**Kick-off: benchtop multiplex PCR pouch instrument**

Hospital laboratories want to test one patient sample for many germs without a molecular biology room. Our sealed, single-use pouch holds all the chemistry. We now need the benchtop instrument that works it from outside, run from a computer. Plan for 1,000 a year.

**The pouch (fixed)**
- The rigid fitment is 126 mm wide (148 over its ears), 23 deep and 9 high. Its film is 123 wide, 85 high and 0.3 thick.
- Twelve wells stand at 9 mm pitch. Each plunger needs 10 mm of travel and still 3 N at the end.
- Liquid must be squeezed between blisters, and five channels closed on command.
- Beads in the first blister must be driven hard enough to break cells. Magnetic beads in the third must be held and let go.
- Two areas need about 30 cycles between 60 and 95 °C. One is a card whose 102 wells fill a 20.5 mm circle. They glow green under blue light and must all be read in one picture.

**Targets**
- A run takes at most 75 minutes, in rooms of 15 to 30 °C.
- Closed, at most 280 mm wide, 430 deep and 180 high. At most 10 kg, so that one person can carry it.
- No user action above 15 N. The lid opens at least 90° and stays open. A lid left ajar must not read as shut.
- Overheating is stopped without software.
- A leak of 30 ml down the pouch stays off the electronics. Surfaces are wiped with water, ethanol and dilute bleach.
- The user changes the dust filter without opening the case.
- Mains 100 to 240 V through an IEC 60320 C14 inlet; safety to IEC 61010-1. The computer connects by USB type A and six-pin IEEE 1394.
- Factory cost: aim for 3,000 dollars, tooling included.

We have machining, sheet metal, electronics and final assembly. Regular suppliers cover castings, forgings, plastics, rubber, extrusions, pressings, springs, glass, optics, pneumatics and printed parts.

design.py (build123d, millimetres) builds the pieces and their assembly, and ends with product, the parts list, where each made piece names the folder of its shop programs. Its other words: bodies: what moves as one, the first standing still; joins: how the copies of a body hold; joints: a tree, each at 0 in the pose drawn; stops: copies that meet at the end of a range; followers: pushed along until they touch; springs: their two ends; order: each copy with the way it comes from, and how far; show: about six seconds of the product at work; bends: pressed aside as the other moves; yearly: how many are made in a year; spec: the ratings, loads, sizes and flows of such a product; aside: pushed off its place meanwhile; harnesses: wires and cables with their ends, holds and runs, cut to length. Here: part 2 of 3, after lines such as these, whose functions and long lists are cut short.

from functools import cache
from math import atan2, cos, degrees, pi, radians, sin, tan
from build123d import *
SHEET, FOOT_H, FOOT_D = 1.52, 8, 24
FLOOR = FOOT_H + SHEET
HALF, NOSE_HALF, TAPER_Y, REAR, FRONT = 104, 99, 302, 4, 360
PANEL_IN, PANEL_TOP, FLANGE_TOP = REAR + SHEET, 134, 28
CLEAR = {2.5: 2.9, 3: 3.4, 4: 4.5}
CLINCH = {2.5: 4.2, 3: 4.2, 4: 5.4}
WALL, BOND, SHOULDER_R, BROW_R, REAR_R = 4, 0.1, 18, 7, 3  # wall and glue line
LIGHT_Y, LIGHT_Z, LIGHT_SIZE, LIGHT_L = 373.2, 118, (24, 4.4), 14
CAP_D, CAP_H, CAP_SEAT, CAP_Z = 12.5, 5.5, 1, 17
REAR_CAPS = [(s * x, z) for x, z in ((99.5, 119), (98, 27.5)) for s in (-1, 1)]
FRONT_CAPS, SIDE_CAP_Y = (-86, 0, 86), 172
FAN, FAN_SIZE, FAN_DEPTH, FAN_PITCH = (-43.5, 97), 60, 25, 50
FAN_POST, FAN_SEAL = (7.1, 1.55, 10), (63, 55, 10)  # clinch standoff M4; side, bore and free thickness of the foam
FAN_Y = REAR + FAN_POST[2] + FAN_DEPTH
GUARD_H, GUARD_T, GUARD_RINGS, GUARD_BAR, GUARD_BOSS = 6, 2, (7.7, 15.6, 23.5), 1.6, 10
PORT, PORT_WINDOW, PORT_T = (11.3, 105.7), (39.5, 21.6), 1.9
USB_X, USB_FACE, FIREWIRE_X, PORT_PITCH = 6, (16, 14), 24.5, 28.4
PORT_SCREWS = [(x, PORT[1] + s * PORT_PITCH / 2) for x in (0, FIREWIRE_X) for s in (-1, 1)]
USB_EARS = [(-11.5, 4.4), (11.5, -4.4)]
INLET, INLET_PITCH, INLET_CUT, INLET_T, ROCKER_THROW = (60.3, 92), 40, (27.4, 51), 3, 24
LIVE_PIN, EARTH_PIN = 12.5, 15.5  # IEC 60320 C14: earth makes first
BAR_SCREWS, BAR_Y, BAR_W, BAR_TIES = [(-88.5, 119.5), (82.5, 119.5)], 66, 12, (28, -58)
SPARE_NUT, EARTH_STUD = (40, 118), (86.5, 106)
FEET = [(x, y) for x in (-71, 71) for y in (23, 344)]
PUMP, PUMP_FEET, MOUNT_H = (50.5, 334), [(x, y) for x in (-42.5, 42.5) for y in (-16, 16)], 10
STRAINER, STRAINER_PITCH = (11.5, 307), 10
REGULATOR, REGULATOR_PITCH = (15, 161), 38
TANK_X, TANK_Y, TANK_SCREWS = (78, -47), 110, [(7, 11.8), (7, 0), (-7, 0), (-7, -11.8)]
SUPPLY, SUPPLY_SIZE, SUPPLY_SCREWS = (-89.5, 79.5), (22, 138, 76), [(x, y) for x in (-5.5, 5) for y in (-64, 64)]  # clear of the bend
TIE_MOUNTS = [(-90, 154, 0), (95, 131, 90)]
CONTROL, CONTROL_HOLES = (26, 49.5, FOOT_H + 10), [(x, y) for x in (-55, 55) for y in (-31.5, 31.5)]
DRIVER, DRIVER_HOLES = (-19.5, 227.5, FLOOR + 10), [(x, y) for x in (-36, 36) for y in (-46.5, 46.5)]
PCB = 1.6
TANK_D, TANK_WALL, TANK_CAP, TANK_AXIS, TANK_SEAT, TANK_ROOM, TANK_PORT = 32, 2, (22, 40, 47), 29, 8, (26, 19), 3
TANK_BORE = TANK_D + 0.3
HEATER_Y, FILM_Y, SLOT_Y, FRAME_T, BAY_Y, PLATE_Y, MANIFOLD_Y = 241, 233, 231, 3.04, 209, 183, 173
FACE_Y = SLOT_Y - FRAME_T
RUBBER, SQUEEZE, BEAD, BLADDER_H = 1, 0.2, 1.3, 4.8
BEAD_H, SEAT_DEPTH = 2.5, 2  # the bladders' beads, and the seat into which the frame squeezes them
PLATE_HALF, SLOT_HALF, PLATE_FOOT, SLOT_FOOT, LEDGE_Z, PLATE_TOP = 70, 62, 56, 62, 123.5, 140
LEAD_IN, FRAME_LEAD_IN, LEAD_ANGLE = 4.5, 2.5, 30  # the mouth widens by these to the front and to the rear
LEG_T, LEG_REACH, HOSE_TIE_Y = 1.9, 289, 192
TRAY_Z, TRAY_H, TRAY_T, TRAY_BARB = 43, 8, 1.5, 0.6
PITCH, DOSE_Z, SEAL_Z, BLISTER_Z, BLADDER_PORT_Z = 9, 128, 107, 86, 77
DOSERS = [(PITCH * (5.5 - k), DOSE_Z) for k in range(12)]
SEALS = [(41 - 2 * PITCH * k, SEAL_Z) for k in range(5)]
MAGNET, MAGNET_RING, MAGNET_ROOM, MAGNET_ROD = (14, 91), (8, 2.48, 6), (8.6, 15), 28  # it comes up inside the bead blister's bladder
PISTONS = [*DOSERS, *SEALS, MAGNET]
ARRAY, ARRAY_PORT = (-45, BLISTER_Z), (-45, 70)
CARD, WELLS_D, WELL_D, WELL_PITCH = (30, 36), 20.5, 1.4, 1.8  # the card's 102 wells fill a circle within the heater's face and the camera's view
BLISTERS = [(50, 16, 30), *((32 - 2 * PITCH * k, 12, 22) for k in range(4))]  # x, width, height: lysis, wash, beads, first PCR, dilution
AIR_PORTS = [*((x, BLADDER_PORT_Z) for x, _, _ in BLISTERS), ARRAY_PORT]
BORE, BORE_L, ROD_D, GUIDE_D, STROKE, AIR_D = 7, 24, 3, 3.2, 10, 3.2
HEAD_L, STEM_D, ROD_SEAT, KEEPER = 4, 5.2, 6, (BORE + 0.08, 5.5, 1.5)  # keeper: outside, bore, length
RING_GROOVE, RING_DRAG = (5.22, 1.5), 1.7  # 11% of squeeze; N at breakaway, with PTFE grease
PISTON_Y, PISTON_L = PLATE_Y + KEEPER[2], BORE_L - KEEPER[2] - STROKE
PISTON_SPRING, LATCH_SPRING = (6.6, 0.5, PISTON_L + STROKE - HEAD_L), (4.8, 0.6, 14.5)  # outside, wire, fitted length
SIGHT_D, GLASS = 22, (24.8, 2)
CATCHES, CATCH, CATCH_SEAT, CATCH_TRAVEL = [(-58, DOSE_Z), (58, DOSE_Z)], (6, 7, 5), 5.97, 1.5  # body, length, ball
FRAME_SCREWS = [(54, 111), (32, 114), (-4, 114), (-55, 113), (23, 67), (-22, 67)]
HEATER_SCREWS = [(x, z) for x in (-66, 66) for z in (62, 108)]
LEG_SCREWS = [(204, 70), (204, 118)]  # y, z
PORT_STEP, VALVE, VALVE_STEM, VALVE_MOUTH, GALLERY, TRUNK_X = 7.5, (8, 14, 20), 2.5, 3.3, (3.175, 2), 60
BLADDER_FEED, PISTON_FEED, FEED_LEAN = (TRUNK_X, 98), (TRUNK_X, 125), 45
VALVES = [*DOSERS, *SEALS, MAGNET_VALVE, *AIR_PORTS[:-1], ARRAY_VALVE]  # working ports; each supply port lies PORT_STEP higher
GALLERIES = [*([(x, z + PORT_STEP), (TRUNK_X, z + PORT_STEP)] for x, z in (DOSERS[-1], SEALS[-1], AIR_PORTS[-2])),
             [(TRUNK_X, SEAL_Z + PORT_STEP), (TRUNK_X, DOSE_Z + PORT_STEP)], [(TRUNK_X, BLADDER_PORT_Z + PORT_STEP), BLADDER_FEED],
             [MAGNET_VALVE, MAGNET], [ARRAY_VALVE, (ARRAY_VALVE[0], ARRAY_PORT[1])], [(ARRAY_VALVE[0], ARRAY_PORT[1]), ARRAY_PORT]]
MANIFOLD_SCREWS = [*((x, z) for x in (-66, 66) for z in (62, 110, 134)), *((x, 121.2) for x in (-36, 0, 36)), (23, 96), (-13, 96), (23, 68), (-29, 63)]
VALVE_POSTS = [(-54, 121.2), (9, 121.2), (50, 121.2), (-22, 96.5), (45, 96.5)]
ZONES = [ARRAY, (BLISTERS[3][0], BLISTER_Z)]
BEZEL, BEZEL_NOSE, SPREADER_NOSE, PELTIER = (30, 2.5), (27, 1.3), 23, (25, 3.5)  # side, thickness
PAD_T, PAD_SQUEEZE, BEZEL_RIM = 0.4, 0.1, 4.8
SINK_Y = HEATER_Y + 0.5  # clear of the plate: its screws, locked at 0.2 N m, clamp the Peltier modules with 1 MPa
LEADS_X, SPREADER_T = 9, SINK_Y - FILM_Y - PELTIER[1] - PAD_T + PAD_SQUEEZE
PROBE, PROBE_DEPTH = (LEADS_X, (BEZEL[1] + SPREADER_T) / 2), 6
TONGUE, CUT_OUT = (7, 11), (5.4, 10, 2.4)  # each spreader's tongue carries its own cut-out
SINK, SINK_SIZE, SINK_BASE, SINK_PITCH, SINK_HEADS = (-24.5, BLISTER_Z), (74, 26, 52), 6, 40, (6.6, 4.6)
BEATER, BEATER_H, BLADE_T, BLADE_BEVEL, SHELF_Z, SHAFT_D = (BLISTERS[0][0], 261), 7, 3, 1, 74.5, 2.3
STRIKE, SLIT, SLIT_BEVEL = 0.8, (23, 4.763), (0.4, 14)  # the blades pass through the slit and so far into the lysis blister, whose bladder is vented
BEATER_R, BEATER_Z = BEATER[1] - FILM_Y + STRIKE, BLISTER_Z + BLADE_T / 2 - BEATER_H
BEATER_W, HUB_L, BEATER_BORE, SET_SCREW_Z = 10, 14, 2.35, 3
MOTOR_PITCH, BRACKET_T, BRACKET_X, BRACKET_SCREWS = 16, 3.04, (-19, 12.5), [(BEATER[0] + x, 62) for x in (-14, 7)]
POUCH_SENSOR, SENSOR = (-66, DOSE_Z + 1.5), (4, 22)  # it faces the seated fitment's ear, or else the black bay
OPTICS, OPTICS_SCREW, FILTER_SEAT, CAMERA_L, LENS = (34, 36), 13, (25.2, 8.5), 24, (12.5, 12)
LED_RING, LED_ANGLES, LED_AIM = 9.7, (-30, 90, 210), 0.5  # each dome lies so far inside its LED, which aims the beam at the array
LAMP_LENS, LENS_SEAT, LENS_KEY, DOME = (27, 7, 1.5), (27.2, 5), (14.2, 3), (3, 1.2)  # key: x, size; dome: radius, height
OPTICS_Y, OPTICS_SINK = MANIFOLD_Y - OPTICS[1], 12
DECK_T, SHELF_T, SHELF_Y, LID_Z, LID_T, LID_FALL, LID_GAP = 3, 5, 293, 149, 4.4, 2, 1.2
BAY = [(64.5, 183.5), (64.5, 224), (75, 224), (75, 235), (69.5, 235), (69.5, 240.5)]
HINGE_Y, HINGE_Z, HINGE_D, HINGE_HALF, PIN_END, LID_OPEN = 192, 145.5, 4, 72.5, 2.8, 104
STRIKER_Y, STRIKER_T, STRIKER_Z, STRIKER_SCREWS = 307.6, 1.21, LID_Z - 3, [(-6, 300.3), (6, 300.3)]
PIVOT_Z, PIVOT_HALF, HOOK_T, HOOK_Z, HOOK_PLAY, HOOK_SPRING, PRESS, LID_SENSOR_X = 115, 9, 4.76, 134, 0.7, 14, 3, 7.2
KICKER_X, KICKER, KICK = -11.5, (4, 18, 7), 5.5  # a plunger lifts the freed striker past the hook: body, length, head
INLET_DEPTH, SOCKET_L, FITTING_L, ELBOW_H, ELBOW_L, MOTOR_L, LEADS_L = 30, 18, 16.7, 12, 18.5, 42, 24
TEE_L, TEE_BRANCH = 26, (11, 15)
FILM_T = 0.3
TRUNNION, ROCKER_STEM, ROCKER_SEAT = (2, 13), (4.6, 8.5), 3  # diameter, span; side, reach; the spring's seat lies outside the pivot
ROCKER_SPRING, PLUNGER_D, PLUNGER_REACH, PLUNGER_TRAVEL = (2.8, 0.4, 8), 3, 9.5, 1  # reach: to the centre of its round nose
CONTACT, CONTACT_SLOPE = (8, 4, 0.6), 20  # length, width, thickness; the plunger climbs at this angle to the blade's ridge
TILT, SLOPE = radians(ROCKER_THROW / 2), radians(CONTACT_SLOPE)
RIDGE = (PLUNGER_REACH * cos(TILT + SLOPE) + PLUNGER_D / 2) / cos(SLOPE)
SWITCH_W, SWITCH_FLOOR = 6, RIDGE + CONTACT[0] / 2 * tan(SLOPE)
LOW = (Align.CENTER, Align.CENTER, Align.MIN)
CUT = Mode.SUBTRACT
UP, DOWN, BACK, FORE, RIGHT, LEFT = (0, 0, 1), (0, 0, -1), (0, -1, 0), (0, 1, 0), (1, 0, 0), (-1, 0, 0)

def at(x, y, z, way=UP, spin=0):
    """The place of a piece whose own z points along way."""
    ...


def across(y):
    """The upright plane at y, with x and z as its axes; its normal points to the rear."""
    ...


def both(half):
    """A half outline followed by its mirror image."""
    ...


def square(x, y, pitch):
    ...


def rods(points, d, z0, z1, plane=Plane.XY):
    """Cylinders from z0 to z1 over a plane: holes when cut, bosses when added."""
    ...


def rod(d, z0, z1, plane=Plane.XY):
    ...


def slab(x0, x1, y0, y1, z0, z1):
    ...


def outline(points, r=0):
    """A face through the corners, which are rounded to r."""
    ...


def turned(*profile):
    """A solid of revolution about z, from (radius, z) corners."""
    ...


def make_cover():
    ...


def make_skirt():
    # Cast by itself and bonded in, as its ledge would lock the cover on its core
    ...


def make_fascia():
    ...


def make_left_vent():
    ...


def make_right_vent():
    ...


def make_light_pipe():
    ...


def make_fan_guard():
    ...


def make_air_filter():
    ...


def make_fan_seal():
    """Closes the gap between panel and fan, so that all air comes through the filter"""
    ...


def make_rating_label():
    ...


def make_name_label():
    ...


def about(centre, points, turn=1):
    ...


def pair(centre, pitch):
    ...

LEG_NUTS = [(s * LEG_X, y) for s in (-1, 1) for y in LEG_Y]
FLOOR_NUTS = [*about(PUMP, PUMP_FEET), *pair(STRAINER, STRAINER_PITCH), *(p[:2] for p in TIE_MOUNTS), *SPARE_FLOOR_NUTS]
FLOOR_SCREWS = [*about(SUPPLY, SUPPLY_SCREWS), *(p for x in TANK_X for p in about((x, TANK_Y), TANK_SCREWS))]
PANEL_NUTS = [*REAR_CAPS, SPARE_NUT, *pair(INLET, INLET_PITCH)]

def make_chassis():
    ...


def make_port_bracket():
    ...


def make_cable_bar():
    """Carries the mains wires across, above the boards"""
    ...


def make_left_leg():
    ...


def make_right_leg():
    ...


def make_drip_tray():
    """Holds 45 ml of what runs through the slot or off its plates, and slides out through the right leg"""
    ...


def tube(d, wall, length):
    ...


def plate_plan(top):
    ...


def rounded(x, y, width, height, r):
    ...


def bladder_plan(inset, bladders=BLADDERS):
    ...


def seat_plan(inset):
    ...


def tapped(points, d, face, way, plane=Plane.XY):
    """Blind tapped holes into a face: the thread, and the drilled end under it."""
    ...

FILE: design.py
def make_bladder_plate():
    rear, bay, seat = FACE_Y - PLATE_Y, FACE_Y - BAY_Y, SEAT_DEPTH
    with BuildPart() as plate:
        extrude(plate_plan(PLATE_TOP), rear)
        add(slab(-PLATE_HALF, PLATE_HALF, LEDGE_Z, PLATE_TOP, 0, bay), mode=CUT)  # the fitment's ledge
        extrude(seat_plan(0), seat, mode=CUT)
        add(rods(PISTONS, BORE, rear - BORE_L, rear) + rods([MAGNET], MAGNET_ROOM[0], 0, MAGNET_ROOM[1]), mode=CUT)
        add(rods(PISTONS, GUIDE_D, 0, rear) + rods(AIR_PORTS, AIR_D, 0, rear) + rods([ARRAY], SIGHT_D, 0, rear), mode=CUT)
        add(rods([ARRAY], GLASS[0] + 0.2, 0, seat + GLASS[1]) + rods(CATCHES, CATCH_SEAT, bay, bay + CATCH[1]), mode=CUT)
        add(tapped(FRAME_SCREWS + HEATER_SCREWS, 3, 0, 1) + tapped(MANIFOLD_SCREWS, 3, rear, -1), mode=CUT)
        for s in (-1, 1):
            add(tapped([(z, FACE_Y - y) for y, z in LEG_SCREWS], 4, s * PLATE_HALF, -s, Plane.YZ), mode=CUT)
    return plate.part


def make_bladder_sheet():
    """Clear silicone: the camera looks through the array's bladder."""
    with BuildPart() as sheet:
        extrude(seat_plan(0.5), -RUBBER)
        extrude(bladder_plan(-BEAD), -BEAD_H)  # only these beads are squeezed
        extrude(bladder_plan(0.2), -BLADDER_H)
        extrude(bladder_plan(0.2 + RUBBER), RUBBER - BLADDER_H, mode=CUT)
    return sheet.part


def mouth(face, depth):
    """The wedge that is taken off a plate's top edge, so deep from the face toward the slot."""
    wedge = outline([(LEDGE_Z, face), (LEDGE_Z, face + depth), (LEDGE_Z - abs(depth) / tan(radians(LEAD_ANGLE)), face)])
    return Solid.extrude(Plane.YZ.offset(-PLATE_HALF) * wedge, (2 * PLATE_HALF, 0, 0))


def make_bladder_frame():
    with BuildPart() as frame:
        extrude(plate_plan(LEDGE_Z), FRAME_T)
        add(mouth(0, FRAME_LEAD_IN), mode=CUT)
        extrude(bladder_plan(0), FRAME_T, mode=CUT)
        add(rods(SEALS + HEATER_SCREWS, ROD_D + 1, 0, FRAME_T), mode=CUT)
        with Locations([at(x, z, 0, DOWN) for x, z in FRAME_SCREWS]):
            CounterSinkHole(CLEAR[3] / 2, 3.45, counter_sink_angle=90)
    return frame.part


def gallery_plan(grow=0):
    with BuildSketch(mode=Mode.PRIVATE) as plan:
        for a, b in GALLERIES:
            SlotCenterPoint((Vector(a) + Vector(b)) / 2, b, GALLERY[0] + 2 * grow)
    return plan.sketch


def make_manifold_gasket():
    """Raised lands round galleries, cylinders and ports are squeezed until the manifold sits on the web between them."""
    with BuildPart() as gasket:
        extrude(plate_plan(PLATE_TOP), RUBBER - SQUEEZE)
        extrude(gallery_plan(BEAD), RUBBER)
        for d, points in ((BORE, PISTONS), (AIR_D + 1, AIR_PORTS), (6, [BLADDER_FEED, PISTON_FEED])):
            add(rods(points, d + 2 * BEAD, 0, RUBBER))
        for d, points in ((KEEPER[1], PISTONS), (AIR_D, AIR_PORTS), (CLEAR[3], MANIFOLD_SCREWS), (SIGHT_D, [ARRAY])):
            add(rods(points, d, 0, RUBBER), mode=CUT)
    return gasket.part


def diagonal(centre, way):
    return about(centre, [(OPTICS_SCREW, way * OPTICS_SCREW), (-OPTICS_SCREW, -way * OPTICS_SCREW)])


MANIFOLD_T = PLATE_Y - RUBBER + SQUEEZE - MANIFOLD_Y


def make_manifold():
    with BuildPart() as manifold:
        extrude(plate_plan(PLATE_TOP), MANIFOLD_T)
        extrude(gallery_plan(), GALLERY[1], mode=CUT)
        for d, points in ((CLEAR[3], MANIFOLD_SCREWS), (SIGHT_D, [ARRAY]), (3, VALVE_POSTS + diagonal(ARRAY, 1)), (5, [BLADDER_FEED, PISTON_FEED])):
            add(rods(points, d, 0, MANIFOLD_T), mode=CUT)
        with Locations([(x, z, MANIFOLD_T) for x, z in VALVES + about((0, PORT_STEP), VALVES)]):
            CounterSinkHole(VALVE_STEM / 2, VALVE_MOUTH / 2, counter_sink_angle=60)
    return manifold.part


def make_piston():
    r, stem, end = BORE / 2 - 0.05, STEM_D / 2, PISTON_L
    root, z0, z1 = RING_GROOVE[0] / 2, (HEAD_L - RING_GROOVE[1]) / 2, (HEAD_L + RING_GROOVE[1]) / 2
    seat = ROD_D / 2 - 0.01
    return turned((0, 0), (r, 0), (r, z0), (root, z0), (root, z1), (r, z1), (r, HEAD_L), (stem, HEAD_L), (stem, end - 0.3), (stem - 0.3, end),
                  (seat, end), (seat, end - ROD_SEAT), (0, end - ROD_SEAT))


def make_piston_keeper():
    """Pressed flush into the bore's mouth: it is the piston's stop, and keeps it in while the manifold is off."""
    outside, bore, length = KEEPER
    return turned((bore / 2, 0), (outside / 2, 0), (outside / 2, length - 0.2), (outside / 2 - 0.2, length), (bore / 2, length))


def make_piston_spring():
    return tube(*PISTON_SPRING)


def make_array_window():
    return extrude(Circle(GLASS[0] / 2), GLASS[1])


def heater_pockets():
    """What is milled into the heater plate's front, as (face, depth); the windows go through to the slot."""
    through = HEATER_Y - FILM_Y
    pockets = [(rounded(BEATER[0], BLISTER_Z, 48, BLADE_T + 5, 3.5), through - 1)]
    for x, z in ZONES:
        pockets += [(rounded(x, z, BEZEL[0] + 0.4, BEZEL[0] + 0.4, 3.5), through - BEZEL_NOSE[1]),
                    (rounded(x, z, BEZEL_NOSE[0] + 0.2, BEZEL_NOSE[0] + 0.2, 3.5), through),
                    (rounded(x + LEADS_X, PLATE_FOOT + 8, 7.4, 28, 3.5), through - BEZEL[1]),
                    (rounded(x - LEADS_X, PLATE_FOOT + 8, TONGUE[0] + 1.4, 24, 3.5), through - BEZEL_NOSE[1])]
    return pockets


def slot_plan():
    """Open below, so that it drains, and can be wiped through, into the drip tray."""
    return rounded(0, (PLATE_FOOT + LEDGE_Z) / 2, 2 * SLOT_HALF, LEDGE_Z - PLATE_FOOT + 8, 3.5)


def make_heater_plate():
    thick, slot = HEATER_Y - SLOT_Y, HEATER_Y - FILM_Y
    with BuildPart() as plate:
        extrude(plate_plan(LEDGE_Z), thick)
        add(mouth(thick, slot - thick - LEAD_IN), mode=CUT)
        extrude(Pos(0, 0, slot) * slot_plan(), thick, mode=CUT)
        with BuildSketch(), Locations((BEATER[0], BLISTER_Z)):
            SlotOverall(*SLIT)
        extrude(amount=thick, mode=CUT)
        with BuildSketch(Plane.XY.offset(slot - SLIT_BEVEL[0])), Locations((BEATER[0], BLISTER_Z)):  # its edge is broken where the blister lies
            SlotCenterToCenter(SLIT_BEVEL[1], SLIT[1])
        extrude(amount=SLIT_BEVEL[0], taper=-45, mode=CUT)
        for face, depth in heater_pockets():
            extrude(face, depth, mode=CUT)
        for d, points in ((CLEAR[3], HEATER_SCREWS + square(*SINK, SINK_PITCH)), (3, BRACKET_SCREWS)):
            add(rods(points, d, 0, thick), mode=CUT)
        add(rods(square(*SINK, SINK_PITCH), SINK_HEADS[0], slot - SINK_HEADS[1], thick), mode=CUT)
    return plate.part


def make_bezel():
    """Keeps a spreader's heat from the plate; its rim locates the Peltier module."""
    with BuildPart() as bezel:
        extrude(rounded(0, 0, BEZEL_NOSE[0], BEZEL_NOSE[0], 3.5), BEZEL_NOSE[1])
        extrude(Pos(0, 0, BEZEL_NOSE[1]) * rounded(0, 0, BEZEL[0], BEZEL[0], 3.5), BEZEL[1] - BEZEL_NOSE[1])
        extrude(rounded(0, 0, SPREADER_NOSE + 0.2, SPREADER_NOSE + 0.2, 2), BEZEL[1], mode=CUT)
        extrude(Pos(0, 0, BEZEL[1]) * rounded(0, 0, PELTIER[0] + 3, PELTIER[0] + 3, 2), BEZEL_RIM, taper=1)
        extrude(Pos(0, 0, BEZEL[1] + BEZEL_RIM) * rounded(0, 0, PELTIER[0] + 0.4, PELTIER[0] + 0.4, 0), -BEZEL_RIM, taper=1, mode=CUT)
        with BuildSketch(Plane.XY.offset(BEZEL[1] + BEZEL_RIM)):  # ways out for the leads and the spreader's tongue
            add([rounded(LEADS_X, BEZEL[0] / 2, 5, 8, 0), rounded(-LEADS_X, BEZEL[0] / 2, TONGUE[0] + 6, 8, 0)])
        extrude(amount=-BEZEL_RIM, taper=1, mode=CUT)
    return bezel.part


def spreader_plan():
    half, (width, length) = PELTIER[0] / 2, TONGUE
    root = (width - half, half)
    plan = outline([(-half, -half), (half, -half), (half, half), root, (root[0], half + length), (-half, half + length)])
    return plan.fillet_2d(3.3, [plan.vertices().sort_by_distance(root)[0]])


def make_spreader():
    with BuildPart() as spreader:
        extrude(rounded(0, 0, SPREADER_NOSE, SPREADER_NOSE, 2), BEZEL[1])
        extrude(Pos(0, 0, BEZEL[1]) * spreader_plan(), SPREADER_T - BEZEL[1])
        add(rods([PROBE], 1.1, 0, PROBE_DEPTH, across(PELTIER[0] / 2)), mode=CUT)
    return spreader.part


def sink_plan():
    width, height, _ = SINK_SIZE
    with BuildSketch(mode=Mode.PRIVATE) as plan:
        Rectangle(width, SINK_BASE, align=LOW[1:])
        with Locations(pair((0, 0), SINK_PITCH)):
            Rectangle(6, height, align=LOW[1:])
        with Locations([(s * x, 0) for x in (0, 6, 12, 29.2, width / 2 - 0.8) for s in (-1, 1)]):
            Rectangle(1.6, height, align=LOW[1:])
    return plan.sketch


def make_heat_sink():
    with BuildPart() as sink:
        extrude(sink_plan(), SINK_SIZE[2] / 2, both=True)
        for face, way in ((0, -1), (-SINK_SIZE[1], 1)):
            add(tapped(square(0, 0, SINK_PITCH), 3, face, way, Plane.XZ), mode=CUT)
    return sink.part


def make_beater():
    """Its tips are bevelled: they don't cut the film, and a pouch slides past one that has stopped in the slot."""
    under, heel, run = BEATER_H - BLADE_T, BEATER_R - BLADE_BEVEL, BLADE_T / 2
    with BuildPart() as beater:
        for z, length in ((0, HUB_L), (under, 2 * BEATER_R)):
            with BuildSketch(Plane.XY.offset(z)):
                SlotOverall(length, BEATER_W)
            extrude(amount=BEATER_H - z)
        add(turned((0, 0), (heel, 0), (heel, under), (heel + run, under + run), (heel, BEATER_H), (0, BEATER_H)), mode=Mode.INTERSECT)
        add(rod(BEATER_BORE, 0, BEATER_H), mode=CUT)
        add(rods([(0, SET_SCREW_Z)], 3, -BEATER_W, BEATER_W, Plane.XZ), mode=CUT)  # two set screws keep it in balance
    return beater.part


def make_optics_block():
    side, length = OPTICS
    with BuildPart() as block:
        Box(side, side, length, align=LOW)
        for d, depth in ((SIGHT_D, length), FILTER_SEAT, LENS_SEAT):
            add(rod(d, length - depth, length), mode=CUT)
        add(rods([(LENS_KEY[0], 0)], LENS_KEY[1], length - LENS_SEAT[1], length), mode=CUT)
        with Locations([(x, y, length) for x, y in diagonal((0, 0), 1)]):
            CounterBoreHole(CLEAR[3] / 2, 3, OPTICS_SINK)
        add(tapped(diagonal((0, 0), -1), 3, length, -1), mode=CUT)
    return block.part


def make_lamp_lens():
    """A ring round the camera's lens, with a dome over each LED and a key."""
    thick, (r, height) = LAMP_LENS[2], DOME
    with BuildPart() as lens:
        with Locations([Rot(0, 0, angle) * Pos(LED_RING - LED_AIM, 0, thick + height - r) for angle in LED_ANGLES]):
            Sphere(r)
        split(bisect_by=Plane.XY.offset(thick))
        add([tube(*LAMP_LENS), *rods([(LENS_KEY[0], 0)], LENS_KEY[1] - 0.2, 0, thick)])
    return lens.part


# ---- Air reservoir

def make_reservoir_cap():
    thick, width, _ = TANK_CAP
    with BuildPart() as cap:
        Box(*TANK_CAP, align=LOW)
        for d, depth in ((TANK_BORE, TANK_SEAT), TANK_ROOM):
            add(rods([(0, TANK_AXIS)], d, -thick / 2, depth - thick / 2, Plane.YZ), mode=CUT)
        add(rods([(TANK_PORT, TANK_AXIS)], 5, -width, width, Plane.XZ), mode=CUT)  # two M5 ports
        add(tapped(TANK_SCREWS, 3, 0, 1), mode=CUT)
    return cap.part


def make_reservoir_tube():
    return tube(TANK_D, TANK_WALL, TANK_X[0] - TANK_X[1] - TANK_CAP[0] + 2 * TANK_SEAT)


# ---- Circuit boards

def board(plan, holes):
    with BuildPart() as bare:
        extrude(plan, PCB)
        add(rods(holes, 3.2, 0, PCB), mode=CUT)
    return bare.part


def make_control_board():
    return board(rounded(0, 0, 118, 72, 2), CONTROL_HOLES)


def make_driver_board():
    return board(rounded(0, 0, 82, 102, 2), DRIVER_HOLES)


def make_valve_board():
    return board(outline([(-27, 66), (55, 66), (55, 138), (-59, 138), (-59, 104), (-27, 104)], 1.5), VALVE_POSTS)


def make_lamp_board():
    return board(rounded(0, -6, OPTICS[0], OPTICS[0] + 12, 2) - Circle(LENS[0] / 2 + 0.3), diagonal((0, 0), 1))


def make_status_board():
    return board(rounded(6, 0, 44, 16, 2), pair((0, 0), 22))


# ---- Standard parts

HEADS = {"pan": {2.5: (5, 2.1), 2.9: (5.6, 2.4), 3: (5.6, 2.4), 4: (8, 3.1)}, "cap": {3: (5.5, 3), 4: (7, 4)},
         "flat": {3: (5.6, 1.3), 4: (7.5, 1.75)}, "flat socket": {3: (6.7, 1.85)}}


@cache
def screw(head, d, length):
    (width, h), r = HEADS[head][d], d / 2
    shape = {"pan": [(r, 0), (width / 2, 0), (width / 2, 0.45 * h), (0.42 * width, 0.8 * h), (0.28 * width, h)],
             "cap": [(r, 0), (width / 2, 0), (width / 2, 0.9 * h), (0.45 * width, h)]}.get(head, [(r, -h), (width / 2, 0)])
    top = shape[-1][1]
    with BuildPart() as part:
        add(turned((0, -length), (r, -length), *shape, (0, top)))
        with BuildSketch(Plane.XY.offset(top)):
            if head in ("pan", "flat"):
                Rectangle(d, d / 4)
                Rectangle(d / 4, d)
            else:
                RegularPolygon(0.45 * d, 6)
        extrude(amount=-0.4 * d, mode=CUT)
    return part.part


def hexagon(flats, z0, z1):
    return Solid.extrude(Pos(0, 0, z0) * outline([Vector(flats / 2 / cos(radians(30)), 0).rotate(Axis.Z, 60 * k) for k in range(6)]), (0, 0, z1 - z0))


@cache
def clinch_nut(d, six_sided=False):
    width, h = (7.9, 2) if d == 4 else (6.3, 1.5)
    return (hexagon(width - 0.8, 0, h) if six_sided else rod(width, 0, h)[0]) + rod(CLINCH[d], -0.9, 0) - rod(d, -1, h)


def make_set_screw():
    return turned((0, -4), (1.15, -4), (1.5, -3.65), (1.5, 0), (0, 0)) - hexagon(1.5, -1.5, 0)


def lock_washer(bore, outside, thick):
    return tube(outside, (outside - bore) / 2, thick) - slab(0, outside, -0.2, 0.2, 0, thick)


def make_nut():
    return hexagon(7, 0, 3.2) - rod(4, 0, 3.2)


def make_lid_insert():
    return turned((1.5, -4), (2, -4), (2, 0), (1.5, 0))


def make_earth_stud():
    return rod(4, 0, 12)[0]


def make_driver_post():
    return hexagon(5.5, 0, DRIVER[2] - FLOOR) - rod(3, 0, DRIVER[2] - FLOOR)


def make_valve_post():
    return hexagon(5.5, 0, VALVE[2]) + rod(3, -6, 0) - rod(3, VALVE[2] - 8, VALVE[2])


def dowel(length):
    return rod(ROD_D, 0, length)[0]


def e_clip(groove, outside, thick):
    return tube(outside, (outside - groove) / 2, thick) - slab(-outside, 0, -0.4 * groove, 0.4 * groove, 0, thick)


def make_o_ring():
    return Torus(3.1, 0.5)


def make_foot():
    return turned((2.1, 0), (FOOT_D / 2, 0), (FOOT_D / 2 - 1, FOOT_H - 1.5), (FOOT_D / 2 - 2.5, FOOT_H), (4.5, FOOT_H), (4.5, 3), (2.1, 3))


def make_cap_washer():
    return turned((1.6, 0), (4.7, 0), (4.7, 1), (5.1, 1.4), (4.7, 2.5), (3.4, 2.5), (3.4, CAP_SEAT), (1.6, CAP_SEAT))


def make_screw_cap():
    r = CAP_D / 2
    shell = turned((4.75, 0), (r, 0), (r, CAP_H - 1.2), (r - 0.8, CAP_H - 0.3), (0, CAP_H), (0, 4), (5.1, 4), (5.1, 1.4), (4.75, 1.05))
    return shell + slab(-1, 1, r - 0.5, r + 0.7, 0, 3)


def make_tie_mount():
    return slab(-4, 13, -4, 4, 0, 2) + slab(5, 13, -4, 4, 2, 5) - slab(7, 11, -4, 4, 1.5, 3.5) - rod(CLEAR[3], 0, 2)


def make_fitting():
    return hexagon(10, 0, 4) + rod(9.8, 4, FITTING_L) + rod(5, -4, 0) - rod(2.5, -4, FITTING_L)


def make_tee():
    z, length = TEE_BRANCH
    body = hexagon(10, 0, 4) + rod(9.8, 4, TEE_L) + rod(5, -4, 0) + rods([(0, z)], 9.4, 0, length, Plane.XZ)
    return body - rod(2.5, -4, TEE_L) - rods([(0, z)], 2.4, 0, length, Plane.XZ)


def make_elbow():
    body = hexagon(8, 0, 4) + rod(10.5, 4, 17.25) + rod(5, -4, 0) + rods([(0, ELBOW_H)], 10, 0, ELBOW_L, Plane.XZ)
    return body - rod(2.5, -4, ELBOW_H + 2) - rods([(0, ELBOW_H)], 2.4, 0, ELBOW_L, Plane.XZ)


def make_relief_valve():
    return hexagon(8, 0, 4) + rod(7, 4, 13) + rod(5, -4, 0)


def make_pressure_sensor():
    return hexagon(10, 0, 5) + rod(10, 5, 20) + rod(5, -4, 0)

# ---- Bought units

def make_inlet():
    """Power entry with an IEC 60320 C14 inlet, a rocker and a fuse door."""
    stop = ROCKER_STEM[0] / 2 * cos(TILT) + ROCKER_STEM[1] * sin(TILT)
    with BuildPart() as inlet:
        extrude(outline(both([(14, -28), (25.3, 0), (14, 28)]), 4), INLET_T)
        extrude(rounded(0, 0, INLET_CUT[0] - 0.4, INLET_CUT[1] - 0.4, 1), -INLET_DEPTH)
        extrude(rounded(0, 8.5, 26, 35, 1.5), INLET_T + 1)
        extrude(Pos(0, 0, INLET_T) * outline(both([(8, -25), (12.2, -20.8), (12.2, -9.2)]), 1), -17, mode=CUT)
        add([slab(-8.5, 8.5, -5.5, 5.5, -6, 4), slab(-5, 5, 15.8, 19.8, 3, 4), slab(-7, 7, 23, 26, 3.2, 4), slab(-11, 11, 6.5, 14.5, 3.7, 4)], mode=CUT)
        add(slab(-stop, stop, -SWITCH_W / 2, SWITCH_W / 2, -SWITCH_FLOOR, 0), mode=CUT)  # the switch's chamber, whose walls stop the rocker's stem
        add(rod(TRUNNION[0] + 0.1, -TRUNNION[1] / 2, TRUNNION[1] / 2, Plane.XZ), mode=CUT)
        with Locations([(x, y, INLET_T) for x, y in pair((0, 0), INLET_PITCH)]):
            CounterSinkHole(CLEAR[3] / 2, 2.8, counter_sink_angle=90)
    return inlet.part


def inlet_pin(length):
    return slab(-1, 1, -2, 2, 0, length)


def make_fuse_holder():
    return slab(-4.9, 4.9, -1.9, 1.9, 0, 0.8)


def make_rocker():
    with BuildPart() as rocker:
        with BuildSketch(Plane.XZ):
            add(outline(both([(5, -3), (7.3, 1), (7.3, 6), (0, 5)])))
        extrude(amount=5.5, both=True)
        with BuildSketch():
            Rectangle(ROCKER_STEM[0], ROCKER_STEM[0])
        extrude(amount=-ROCKER_STEM[1])
        add(rod(TRUNNION[0], -TRUNNION[1] / 2, TRUNNION[1] / 2, Plane.XZ))
        add(rod(PLUNGER_D + 0.1, -ROCKER_STEM[1], ROCKER_SEAT), mode=CUT)
    return rocker.part


def make_rocker_spring():
    return tube(*ROCKER_SPRING)


def make_rocker_plunger():
    with BuildPart() as plunger:
        Sphere(PLUNGER_D / 2)
        Cylinder(PLUNGER_D / 2, PLUNGER_REACH + ROCKER_SEAT - ROCKER_SPRING[2], align=LOW)
    return plunger.part


def make_contact_blade():
    """The sprung plunger clicks over its ridge, and keeps the rocker on either stop."""
    length, width, t = CONTACT
    fall = length / 2 * tan(SLOPE)
    with BuildPart() as blade:
        with BuildSketch(Plane.XZ):
            add(outline(both([(0, 0), (length / 2, -fall), (length / 2 - t / tan(SLOPE), -fall), (0, -t)])))
        extrude(amount=width / 2, both=True)
    return blade.part


def fan_frame(size, depth, pitch, hole=4.3):
    flange = min(4, depth / 2)
    with BuildPart() as frame:
        for z in (0, depth - flange):
            extrude(Pos(0, 0, z) * rounded(0, 0, size, size, 4), flange)
        add(rod(size - 0.6, 0, depth) + rods(square(0, 0, pitch), hole + 4, 0, depth))  # ribbed corners, for through screws
        add(rod(size - 3, 0, depth) + rods(square(0, 0, pitch), hole, 0, depth), mode=CUT)
        add(rod(size / 2, 0, 2) + rod(6, 0, depth - 3))
        with PolarLocations(size / 4, 3):
            Box(size / 2 - 2, 3, 2, align=LOW)
    return frame.part


def fan_rotor(size, depth):
    with BuildPart() as rotor:
        add(rod(size / 2, 2.5, depth - 1))
        with Locations((0, 0, depth / 2 + 0.8)), PolarLocations(size / 3 - 1.5, 7):
            Box(size / 4, 0.8, depth * 0.7, rotation=(45, 0, 0))
        add(rod(6.1, 0, depth - 3), mode=CUT)
    return rotor.part


def usb_insulator():
    """Its shoulder is shut in the socket's shell."""
    return slab(-6.6, 6.6, -3, 3, -6, 3.6) + slab(-7.4, 7.4, -4, 4, -9, -6)


def make_usb_socket():
    """USB type A, for a plug of 12 x 4.5."""
    with BuildPart() as socket:
        extrude(rounded(0, 0, *USB_FACE, 1), 4)
        extrude(rounded(0, 0, 17, 15, 1), -SOCKET_L)
        with BuildSketch():
            SlotCenterPoint((0, 0), USB_EARS[0], 5)
        extrude(amount=-5)
        add(rods(USB_EARS, 2.5, -5, 0) + [usb_insulator(), slab(-6.6, 6.6, -3, 3, 0, 4), slab(-4.2, 4.2, -6.2, -4, 3.7, 4)], mode=CUT)
    return socket.part


def make_usb_insert():
    return usb_insulator() - slab(-6.25, 6.25, -2.55, 2.55, -5, 4) + slab(-5.5, 5.5, -1.9, -0.1, -5, 3.5)


def make_firewire_socket():
    """IEEE 1394, six pins."""
    with BuildPart() as socket:
        extrude(rounded(0, 0, 8.4, PORT_PITCH + 7, 3), -6)
        extrude(rounded(0, 0, 8.4, 15, 2), -SOCKET_L)
        extrude(outline(both([(1.2, -5.6), (2.8, -3.8), (2.8, 5.6)])), -8, mode=CUT)
        add(rods([(0, s * PORT_PITCH / 2) for s in (-1, 1)], 2.5, -6, 0), mode=CUT)
        add(slab(-0.8, 0.8, -3, 4, -8, -1))
    return socket.part


def make_supply():
    with BuildPart() as supply:
        Box(*SUPPLY_SIZE, align=LOW)
        add(rods(SUPPLY_SCREWS, 3, 0, 8), mode=CUT)
    return supply.part


def make_compressor():
    with BuildPart() as pump:
        extrude(rounded(0, 0, 94, 40, 4), 2)
        add([slab(-35, -6, -17, 17, 2, 46), *rods([(0, 17)], 28, -6, 36, Plane.YZ), *rods([(0, 28)], 8, -44, -35, Plane.YZ)])
        add(rods(PUMP_FEET, CLEAR[3], 0, 2), mode=CUT)
    return pump.part


def make_rubber_mount():
    return rod(10, 0, MOUNT_H)[0] + rod(3, -4, 0) - rod(3, MOUNT_H - 5, MOUNT_H)


def make_strainer():
    with BuildPart() as strainer:
        add([slab(-9, 9, -21, 4, 0, 2), *rods([(0, -13)], 16, 2, 42), *rods([(-13, 36)], 8, -15, 15, Plane.YZ)])
        add(rods(pair((0, 0), STRAINER_PITCH), CLEAR[3], 0, 2), mode=CUT)
    return strainer.part


def make_regulator():
    with BuildPart() as regulator:
        add([slab(-23, 23, -7, 7, 0, 6), slab(-12, 12, -9, 9, 0, 30), *rod(14, 30, 42), *rods([(0, 22)], 8, -21, 21, Plane.YZ)])
        add(rods(pair((0, 0), REGULATOR_PITCH), 2.5, 0, 6), mode=CUT)
    return regulator.part


def make_valve():
    """Its two stems, with their seals, plug into the manifold; its pins are then soldered in the valve board."""
    r = VALVE_STEM / 2
    with BuildPart() as valve:
        extrude(rounded(0, PORT_STEP / 2, *VALVE[:2], 0), VALVE[2])
        with Locations((0, 0), (0, PORT_STEP)):
            add(turned((0, -3), (r - 0.3, -3), (r, -2.4), (r, 0), (0, 0)))
    return valve.part


def make_motor():
    with BuildPart() as motor:
        add(rod(27.7, -MOTOR_L, 0) + rod(10, 0, 2))
        add(rods(pair((0, 0), MOTOR_PITCH), 2.5, -4, 0) + rod(SHAFT_D + 0.05, -20, 2), mode=CUT)
    return motor.part


def make_motor_shaft():
    return rod(SHAFT_D, -20, 12)[0]


def make_peltier():
    side, thick = PELTIER
    return slab(-side / 2, side / 2, -side / 2, side / 2, 0, thick) + rods(pair((LEADS_X, thick / 2), 2), 1.5, -LEADS_L, 1 - side / 2, Plane.XZ)


def make_thermal_pad():
    return Box(PELTIER[0], PELTIER[0], PAD_T, align=LOW)


def make_thermistor():
    return rods([PROBE], 1, -LEADS_L, PROBE_DEPTH - PELTIER[0] / 2, Plane.XZ)[0]


def make_cut_out():
    return Pos(-LEADS_X, PELTIER[0] / 2 + TONGUE[1] - CUT_OUT[1] / 2, SPREADER_T) * Box(*CUT_OUT, align=LOW)


def make_sensor():
    return rod(SENSOR[0], 0, SENSOR[1])[0]


def make_camera():
    with BuildPart() as camera:
        extrude(rounded(0, 0, OPTICS[0], OPTICS[0], 2), CAMERA_L)
        add(rod(LENS[0], -LENS[1], 0))
        add(rods(diagonal((0, 0), -1), CLEAR[3], 0, CAMERA_L), mode=CUT)
    return camera.part


def make_catch_body():
    r, length = CATCH[0] / 2, CATCH[1]  # its chamfered tail is pressed to the seat's floor
    return turned((0, -length), (r - 0.6, -length), (r, 0.6 - length), (r, 0), (0, 0)) - rod(CATCH[2] + 0.05, -CATCH[2], 0)


def make_catch_ball():
    return Sphere(CATCH[2] / 2)


def make_kicker_body():
    d, length, _ = KICKER
    return rod(d, -length, 0)[0] + rod(d + 1.5, 0, 0.5) - rod(2.55, 1 - length, 1)


def make_kicker_pin():
    return rod(KICKER[2], -1.2, 0)[0] + rod(2.5, -13, 0)


def make_pouch_film():
    """The pouch's blisters, and the label flap by which it is held."""
    with BuildPart() as film:
        extrude(outline(both([(SLOT_HALF - 0.5, SLOT_FOOT + 1), (SLOT_HALF - 0.5, LID_Z - 1.5)]), 4), FILM_T)
        extrude(bladder_plan(0.5, BLISTERS), 1.4)
    return film.part


def make_array_card():
    honeycomb = [Vector(i + j / 2, j * sin(radians(60))) * WELL_PITCH for i in range(-7, 8) for j in range(-7, 8)]
    with BuildPart() as card:
        with BuildSketch():
            RectangleRounded(*CARD, 3)
            with Locations([p for p in honeycomb if 1.5 * WELL_PITCH < p.length < (WELLS_D - WELL_D) / 2]):
                Circle(WELL_D / 2, mode=CUT)
        extrude(amount=0.7)
    return card.part


def make_pouch():
    reach, low, high = FILM_Y - BAY_Y, LEDGE_Z, 2 * DOSE_Z - LEDGE_Z
    with BuildPart() as pouch:
        add([slab(-63, 63, low, high, FILM_T, 7), slab(-63, 63, low, high, reach - 2.7, reach - 1.7)])
        add([slab(x, x + 12, DOSE_Z, high, FILM_Y - BAY[3][1] + 0.05, 8) for x in (-74, 62)])  # ears, which the balls press against the deck's notches
        add(rods(DOSERS, 7.6, 1, reach - 2) + rods(CATCHES, 4, 1, reach - 2))
        for x, z in CATCHES:  # a ridge that clicks under each ball
            with BuildSketch(Plane.YZ.offset(x)):
                add(outline([(low, reach - 1.7), (z - 2.6, reach - 0.6), (z - 2.3, reach - 0.6), (z - 0.4, reach - 1.7)]))
            extrude(amount=3, both=True)
        add(rods(DOSERS, 5.6, reach - STROKE - 0.2, reach), mode=CUT)
    return pouch.part


# ---- Sockets on the boards: reference, series, place on the board, and the net of each pin

LINK = ("SCL", "GND", "SDA")
VALVE_BUS = ("+12V", "GND", "ENABLE", "DATA", "CLOCK", "LATCH")
SOCKETS = {
    "Control": {"J1": ("VH", (-45, -8), ("+12V_IN", "GND")), "J2": ("PH", (30, 12), LINK), "J3": ("XH", (-12, 29), VALVE_BUS),
                "J4": ("PH", (-20, 6), ("VBUS", "DM", "DP", "GND")), "J5": ("XH", (-42, -26), ("+12V", "GND")),
                "J6": ("PH", (-48, 14), ("+5V", "PRESSURE", "GND")), "J7": ("PH", (-40, 29), ("+12V", "LAMP_RETURN"))},
    "Driver": {"J1": ("VH", (-24, -42), ("+12V", "GND")), "J2": ("PH", (10, -43), LINK),
               **{ref: ("XH", (x, 36), (f"+12V_TEC{k}", f"SUPPLY{k}", f"TEC{k}A", f"TEC{k}B", f"TEMP{k}", "SENSE")) for ref, x, k in (("J3", -22, 2), ("J4", 8, 1))},
               "J6": ("XH", (29, 36), ("+12V_BEAT", "BEAT_RETURN", "+5V", "SPEED", "GND")),
               "J7": ("XH", (23, 45), ("+12V_PUMP", "PUMP_RETURN")), "J8": ("PH", (-26.5, 46), ("+12V_AUX", "POUCH", "GND")),
               "J9": ("PH", (-2, 46), ("+12V_AUX", "LID", "GND")), "J10": ("PH", (-16, 46), ("STATUS", "GND")),
               "J11": ("PH", (-35.5, 36), ("+12V_AUX", "GND")),
               "J12": ("PH", (11, 46), ("+12V_AUX", "TEC_RELAY"))},  # the relay's coil, through the sink's cut-out
    "Valve": {"J1": ("XH", (12, 72), VALVE_BUS)},
    "Lamp": {"J1": ("PH", (0, -24), ("+12V", "LAMP_RETURN"))},
    "Status": {"J1": ("PH", (22, 0), ("STATUS", "GND"))},
}


def copies(piece, places):
    return [place * piece for place in places]


def on_floor(points, z, way=UP):
    return [at(p[0], p[1], z, way) for p in points]


def upright(points, y, way=BACK):
    return [at(x, y, z, way) for x, z in points]


def round_cover(out, inward=False):
    """The nine places of the cover's screws, so far outside the chassis."""
    places = [*upright(REAR_CAPS, REAR - out), *upright([(x, CAP_Z) for x in FRONT_CAPS], FRONT + out, FORE),
              at(-HALF - out, SIDE_CAP_Y, CAP_Z, LEFT), at(HALF + out, SIDE_CAP_Y, CAP_Z, RIGHT)]
    return [place * Rot(180 * inward, 0, 0) for place in places]


def in_grooves(half_length, y, z, spin):
    return [at(x, y, z, LEFT, spin) for x in (half_length - PIN_END + 0.6, PIN_END - half_length)]


def along_x(x, y, z):
    return Pos(x, y, z) * Plane.YZ.location


ROD_Y = PISTON_Y + PISTON_L - ROD_SEAT  # each rod is pressed to the floor of its seat
MAGNET_Y = FACE_Y - SEAT_DEPTH + BLADDER_H - RUBBER - STROKE - 0.1  # its stroke ends just behind the bladder's crown
TANK_Z, VALVE_BOARD_Y, PORT_Y = FLOOR + TANK_AXIS, MANIFOLD_Y - VALVE[2], PANEL_IN + PORT_T
TANK_PORTS = [(TANK_X[0] + TANK_PORT, TANK_Z), (TANK_X[1] - TANK_PORT, TANK_Z)]
TANK_REAR, TANK_FRONT = TANK_Y - TANK_CAP[1] / 2, TANK_Y + TANK_CAP[1] / 2
SINK_FAN_Y, PUMP_Z, LID_SENSOR = SINK_Y + SINK_SIZE[1], FLOOR + MOUNT_H, (LID_SENSOR_X, STRIKER_Y - 1.4, HOOK_Z - 1.5)
ROCKER = at(INLET[0], REAR, INLET[1], BACK) * Rot(0, ROCKER_THROW / 2, 0)
TOGGLE_ENDS = [list((ROCKER * Pos(0, 0, ROCKER_SEAT - down)).position) for down in (0, ROCKER_SPRING[2])]

if __name__ == "__main__":
    assembly = Compound(children=[
        Location() * make_chassis(),  # Chassis-1
        Location() * make_cover(),  # Cover-1
        Location() * make_skirt(),  # Skirt-1
        Location() * make_fascia(),  # Fascia-1
        Location() * make_left_vent(),  # Left vent-1
        Location() * make_right_vent(),  # Right vent-1
        at(0, LIGHT_Y, LIGHT_Z, FORE) * make_light_pipe(),  # Light pipe-1
        *copies(clinch_nut(3), round_cover(-SHEET, True)),  # Cover nut
        *copies(make_cap_washer(), round_cover(WALL)),  # Cap washer
        *copies(screw("pan", 3, 10), round_cover(WALL + CAP_SEAT)),  # Cover screw
        *copies(make_screw_cap(), round_cover(WALL)),  # Screw cap
        *copies(make_foot(), on_floor(FEET, FOOT_H, DOWN)),  # Foot
        *copies(screw("cap", 4, 8), on_floor(FEET, FOOT_H - 3, DOWN)),  # Foot screw
        *copies(clinch_nut(4), on_floor(FEET, FLOOR)),  # Foot nut
        *copies(clinch_nut(4, True), on_floor(LEG_NUTS, FOOT_H, DOWN)),  # Leg nut
        *copies(clinch_nut(3, True), on_floor(FLOOR_NUTS, FOOT_H, DOWN)),  # Floor nut
        *copies(screw("pan", 3, 6), on_floor(FLOOR_SCREWS, FOOT_H, DOWN)),  # Floor screw
        *copies(make_tie_mount(), [at(x, y, FLOOR, UP, angle) for x, y, angle in TIE_MOUNTS]),  # Tie mount
        *copies(screw("pan", 3, 6), on_floor(TIE_MOUNTS + pair(STRAINER, STRAINER_PITCH), FLOOR + 2) + on_floor(about(PUMP, PUMP_FEET), PUMP_Z + 2)),  # Mount screw
        at(0, REAR, 0, BACK) * make_rating_label(),  # Rating label-1
        at(0, REAR, 0, BACK) * make_name_label(),  # Name label-1
        at(FAN[0], REAR, FAN[1], BACK) * make_fan_guard(),  # Fan guard-1
        at(FAN[0], REAR, FAN[1], BACK) * make_air_filter(),  # Air filter-1
        *copies(tube(*FAN_POST), upright(square(*FAN, FAN_PITCH), REAR, FORE)),  # Fan standoff
        at(FAN[0], PANEL_IN, FAN[1], FORE) * make_fan_seal(),  # Fan seal-1
        at(FAN[0], FAN_Y, FAN[1], BACK) * fan_frame(FAN_SIZE, FAN_DEPTH, FAN_PITCH),  # Case fan-1
        at(FAN[0], FAN_Y, FAN[1], BACK) * fan_rotor(FAN_SIZE, FAN_DEPTH),  # Case fan rotor-1
        *copies(screw("flat", 4, 10), upright(square(*FAN, FAN_PITCH), REAR - GUARD_H + 0.25)),  # Fan screw
        *copies(screw("pan", 4, 30), upright(square(*FAN, FAN_PITCH), FAN_Y, FORE)),  # Inner fan screw
        *copies(make_nut(), upright([EARTH_STUD], PANEL_IN + 1.7, FORE)),  # Nut
        *copies(lock_washer(4.1, 7.6, 0.9), upright([EARTH_STUD], PANEL_IN + 0.8, FORE)),  # Lock washer
        at(EARTH_STUD[0], REAR, EARTH_STUD[1], FORE) * make_earth_stud(),  # Earth stud-1
        at(INLET[0], REAR, INLET[1], BACK) * make_inlet(),  # Power entry-1
        ROCKER * make_rocker(),  # Rocker-1
        ROCKER * Pos(0, 0, ROCKER_SEAT - ROCKER_SPRING[2]) * make_rocker_spring(),  # Rocker spring-1
        ROCKER * Pos(0, 0, -PLUNGER_REACH) * make_rocker_plunger(),  # Rocker plunger-1
        at(INLET[0], REAR + RIDGE, INLET[1], BACK) * make_contact_blade(),  # Contact blade-1
        at(INLET[0], REAR - INLET_T, INLET[1] + 17.8, BACK) * make_fuse_holder(),  # Fuse holder-1
        *copies(inlet_pin(LIVE_PIN), upright(about(INLET, [(-7, -15), (7, -15)]), REAR + 17 - INLET_T)),  # Inlet pin
        *copies(inlet_pin(EARTH_PIN), upright(about(INLET, [(0, -19)]), REAR + 17 - INLET_T)),  # Earth pin
        *copies(screw("flat", 3, 8), upright(pair(INLET, INLET_PITCH), REAR - INLET_T)),  # Inlet screw
        *copies(clinch_nut(3), upright(PANEL_NUTS[4:], PANEL_IN, FORE) + upright(BAR_SCREWS, PANEL_IN + SHEET, FORE)),  # Panel nut
        Pos(0, 0, BAR_SCREWS[0][1]) * make_cable_bar(),  # Cable bar-1
        *copies(screw("cap", 3, 6), upright(BAR_SCREWS, REAR)),  # Bar screw
        at(0, PORT_Y, 0, BACK) * make_port_bracket(),  # Port bracket-1
        *copies(clinch_nut(2.5), upright(PORT_SCREWS[:2], PORT_Y, FORE)),  # Port nut
        at(USB_X, PORT_Y, PORT[1], BACK) * make_usb_socket(),  # USB socket-1
        at(USB_X, PORT_Y, PORT[1], BACK) * make_usb_insert(),  # USB insert-1
        at(FIREWIRE_X, PORT_Y, PORT[1], BACK) * make_firewire_socket(),  # Camera socket-1
        *copies(screw("pan", 2.5, 8), upright(PORT_SCREWS, REAR) + upright(about((USB_X, PORT[1]), USB_EARS), PANEL_IN)),  # Port screw
        at(*SUPPLY, FLOOR) * make_supply(),  # Power supply-1
        *copies(tube(CLINCH[3], 0.6, 10), on_floor(about(CONTROL, CONTROL_HOLES), FOOT_H)),  # Control standoff
        at(*CONTROL) * make_control_board(),  # Control board-1
        *copies(make_driver_post(), on_floor(about(DRIVER, DRIVER_HOLES), FLOOR)),  # Driver standoff
        at(*DRIVER) * make_driver_board(),  # Driver board-1
        *copies(screw("pan", 3, 6), on_floor(about(DRIVER, DRIVER_HOLES), FOOT_H, DOWN) + on_floor(about(DRIVER, DRIVER_HOLES), DRIVER[2] + PCB)),  # Board screw
        *copies(screw("pan", 3, 6), on_floor(about(CONTROL, CONTROL_HOLES), CONTROL[2] + PCB) + upright(VALVE_POSTS, VALVE_BOARD_Y - PCB)),  # Board screw
        *copies(make_rubber_mount(), on_floor(about(PUMP, PUMP_FEET), FLOOR)),  # Rubber mount
        at(*PUMP, PUMP_Z) * make_compressor(),  # Compressor-1
        at(*STRAINER, FLOOR) * make_strainer(),  # Air strainer-1
        at(*REGULATOR, FLOOR) * make_regulator(),  # Regulator-1
        *copies(screw("pan", 2.5, 6), on_floor(pair(REGULATOR, REGULATOR_PITCH), FOOT_H, DOWN)),  # Regulator screw
        *copies(make_reservoir_cap(), [at(x, TANK_Y, FLOOR, UP, 180 * k) for k, x in enumerate(TANK_X)]),  # Reservoir cap
        along_x(TANK_X[1] + TANK_CAP[0] / 2 - TANK_SEAT, TANK_Y, TANK_Z) * make_reservoir_tube(),  # Reservoir tube-1
        *copies(make_tee(), upright(TANK_PORTS[:1], TANK_FRONT, FORE)),  # Hose tee
        *copies(make_fitting(), upright(TANK_PORTS[1:], TANK_FRONT, FORE)),  # Hose fitting
        *copies(make_relief_valve(), upright(TANK_PORTS[:1], TANK_REAR)),  # Relief valve
        *copies(make_pressure_sensor(), upright(TANK_PORTS[1:], TANK_REAR)),  # Pressure sensor
        Location() * make_left_leg(),  # Left leg-1
        Location() * make_right_leg(),  # Right leg-1
        Pos(0, 0, TRAY_Z) * make_drip_tray(),  # Drip tray-1
        *copies(screw("cap", 4, 6), on_floor(LEG_NUTS, FLOOR + LEG_T)),  # Leg screw
        *copies(screw("cap", 4, 10), [at(way[0] * (PLATE_HALF + LEG_T), y, z, way) for way in (RIGHT, LEFT) for y, z in LEG_SCREWS]),  # Plate screw
        at(0, FACE_Y, 0, BACK) * make_bladder_plate(),  # Bladder plate-1
        at(0, FACE_Y - SEAT_DEPTH, 0, BACK) * make_bladder_sheet(),  # Bladder sheet-1
        at(0, SLOT_Y, 0, BACK) * make_bladder_frame(),  # Bladder frame-1
        *copies(screw("flat socket", 3, 10), upright(FRAME_SCREWS, SLOT_Y - 0.1, FORE)),  # Frame screw
        *copies(make_array_window(), upright([ARRAY], FACE_Y - SEAT_DEPTH)),  # Array window
        *copies(make_catch_body(), upright(CATCHES, BAY_Y, FORE)),  # Catch body
        *copies(make_catch_ball(), upright(CATCHES, BAY_Y + CATCH_TRAVEL - CATCH[2] / 2, FORE)),  # Catch ball
        *copies(make_piston(), upright(PISTONS, PISTON_Y, FORE)),  # Piston
        *copies(make_piston_keeper(), upright(PISTONS, PLATE_Y, FORE)),  # Piston keeper
        *copies(make_o_ring(), upright(PISTONS, PISTON_Y + HEAD_L / 2, FORE)),  # O-ring
        *copies(make_piston_spring(), upright(PISTONS, PISTON_Y + HEAD_L, FORE)),  # Piston spring
        *copies(dowel(BAY_Y - ROD_Y), upright(DOSERS, ROD_Y, FORE)),  # Dosing rod
        *copies(dowel(SLOT_Y - ROD_Y), upright(SEALS, ROD_Y, FORE)),  # Pinch rod
        *copies(dowel(MAGNET_ROD), upright([MAGNET], ROD_Y, FORE)),  # Magnet rod
        *copies(tube(*MAGNET_RING), upright([MAGNET], MAGNET_Y)),  # Magnet
        at(0, PLATE_Y, 0, BACK) * make_manifold_gasket(),  # Manifold gasket-1
        at(0, MANIFOLD_Y + MANIFOLD_T, 0, BACK) * make_manifold(),  # Manifold-1
        *copies(screw("cap", 3, 16), upright(MANIFOLD_SCREWS, MANIFOLD_Y)),  # Manifold screw
        *copies(make_elbow(), [at(x, MANIFOLD_Y, z, BACK, lean) for (x, z), lean in ((BLADDER_FEED, 0), (PISTON_FEED, FEED_LEAN))]),  # Hose elbow
        *copies(make_valve(), upright(VALVES, MANIFOLD_Y)),  # Solenoid valve
        *copies(make_valve_post(), upright(VALVE_POSTS, MANIFOLD_Y)),  # Valve standoff
        at(0, VALVE_BOARD_Y, 0, BACK) * make_valve_board(),  # Valve board-1
        *copies(make_optics_block(), upright([ARRAY], MANIFOLD_Y)),  # Optics block
        *copies(tube(25, 6, 2), upright([ARRAY], OPTICS_Y + FILTER_SEAT[1])),  # Excitation filter
        *copies(make_lamp_lens(), upright([ARRAY], OPTICS_Y + LENS_SEAT[1] - LAMP_LENS[2], FORE)),  # Lamp lens
        *copies(make_lamp_board(), upright([ARRAY], OPTICS_Y - PCB, FORE)),  # Lamp board
        *copies(make_camera(), upright([ARRAY], OPTICS_Y - PCB)),  # Camera
        *copies(rod(LENS[0], 0, 2)[0], upright([ARRAY], OPTICS_Y - PCB + LENS[1], FORE)),  # Emission filter
        *copies(screw("cap", 3, 30), upright(diagonal(ARRAY, 1), OPTICS_Y + OPTICS_SINK) + upright(diagonal(ARRAY, -1), OPTICS_Y - PCB - CAMERA_L)),  # Optics screw
        at(0, HEATER_Y, 0, BACK) * make_heater_plate(),  # Heater plate-1
        *copies(screw("cap", 3, 20), upright(HEATER_SCREWS, HEATER_Y, FORE)),  # Slot screw
        *copies(make_bezel(), upright(ZONES, FILM_Y, FORE)),  # Bezel
        *copies(make_spreader(), upright(ZONES, FILM_Y, FORE)),  # Spreader
        *copies(make_thermistor(), upright(ZONES, FILM_Y, FORE)),  # Thermistor
        *copies(make_peltier(), upright(ZONES, FILM_Y + SPREADER_T, FORE)),  # Peltier module
        *copies(make_thermal_pad(), upright(ZONES, FILM_Y + SPREADER_T + PELTIER[1], FORE)),  # Thermal pad
        at(SINK[0], SINK_Y, SINK[1]) * make_heat_sink(),  # Heat sink-1
        *copies(screw("cap", 3, 12), upright(square(*SINK, SINK_PITCH), FILM_Y + SINK_HEADS[1] - 0.8)),  # Sink screw
        *copies(lock_washer(3.1, 6.2, 0.8), upright(square(*SINK, SINK_PITCH), FILM_Y + SINK_HEADS[1])),  # Sink washer
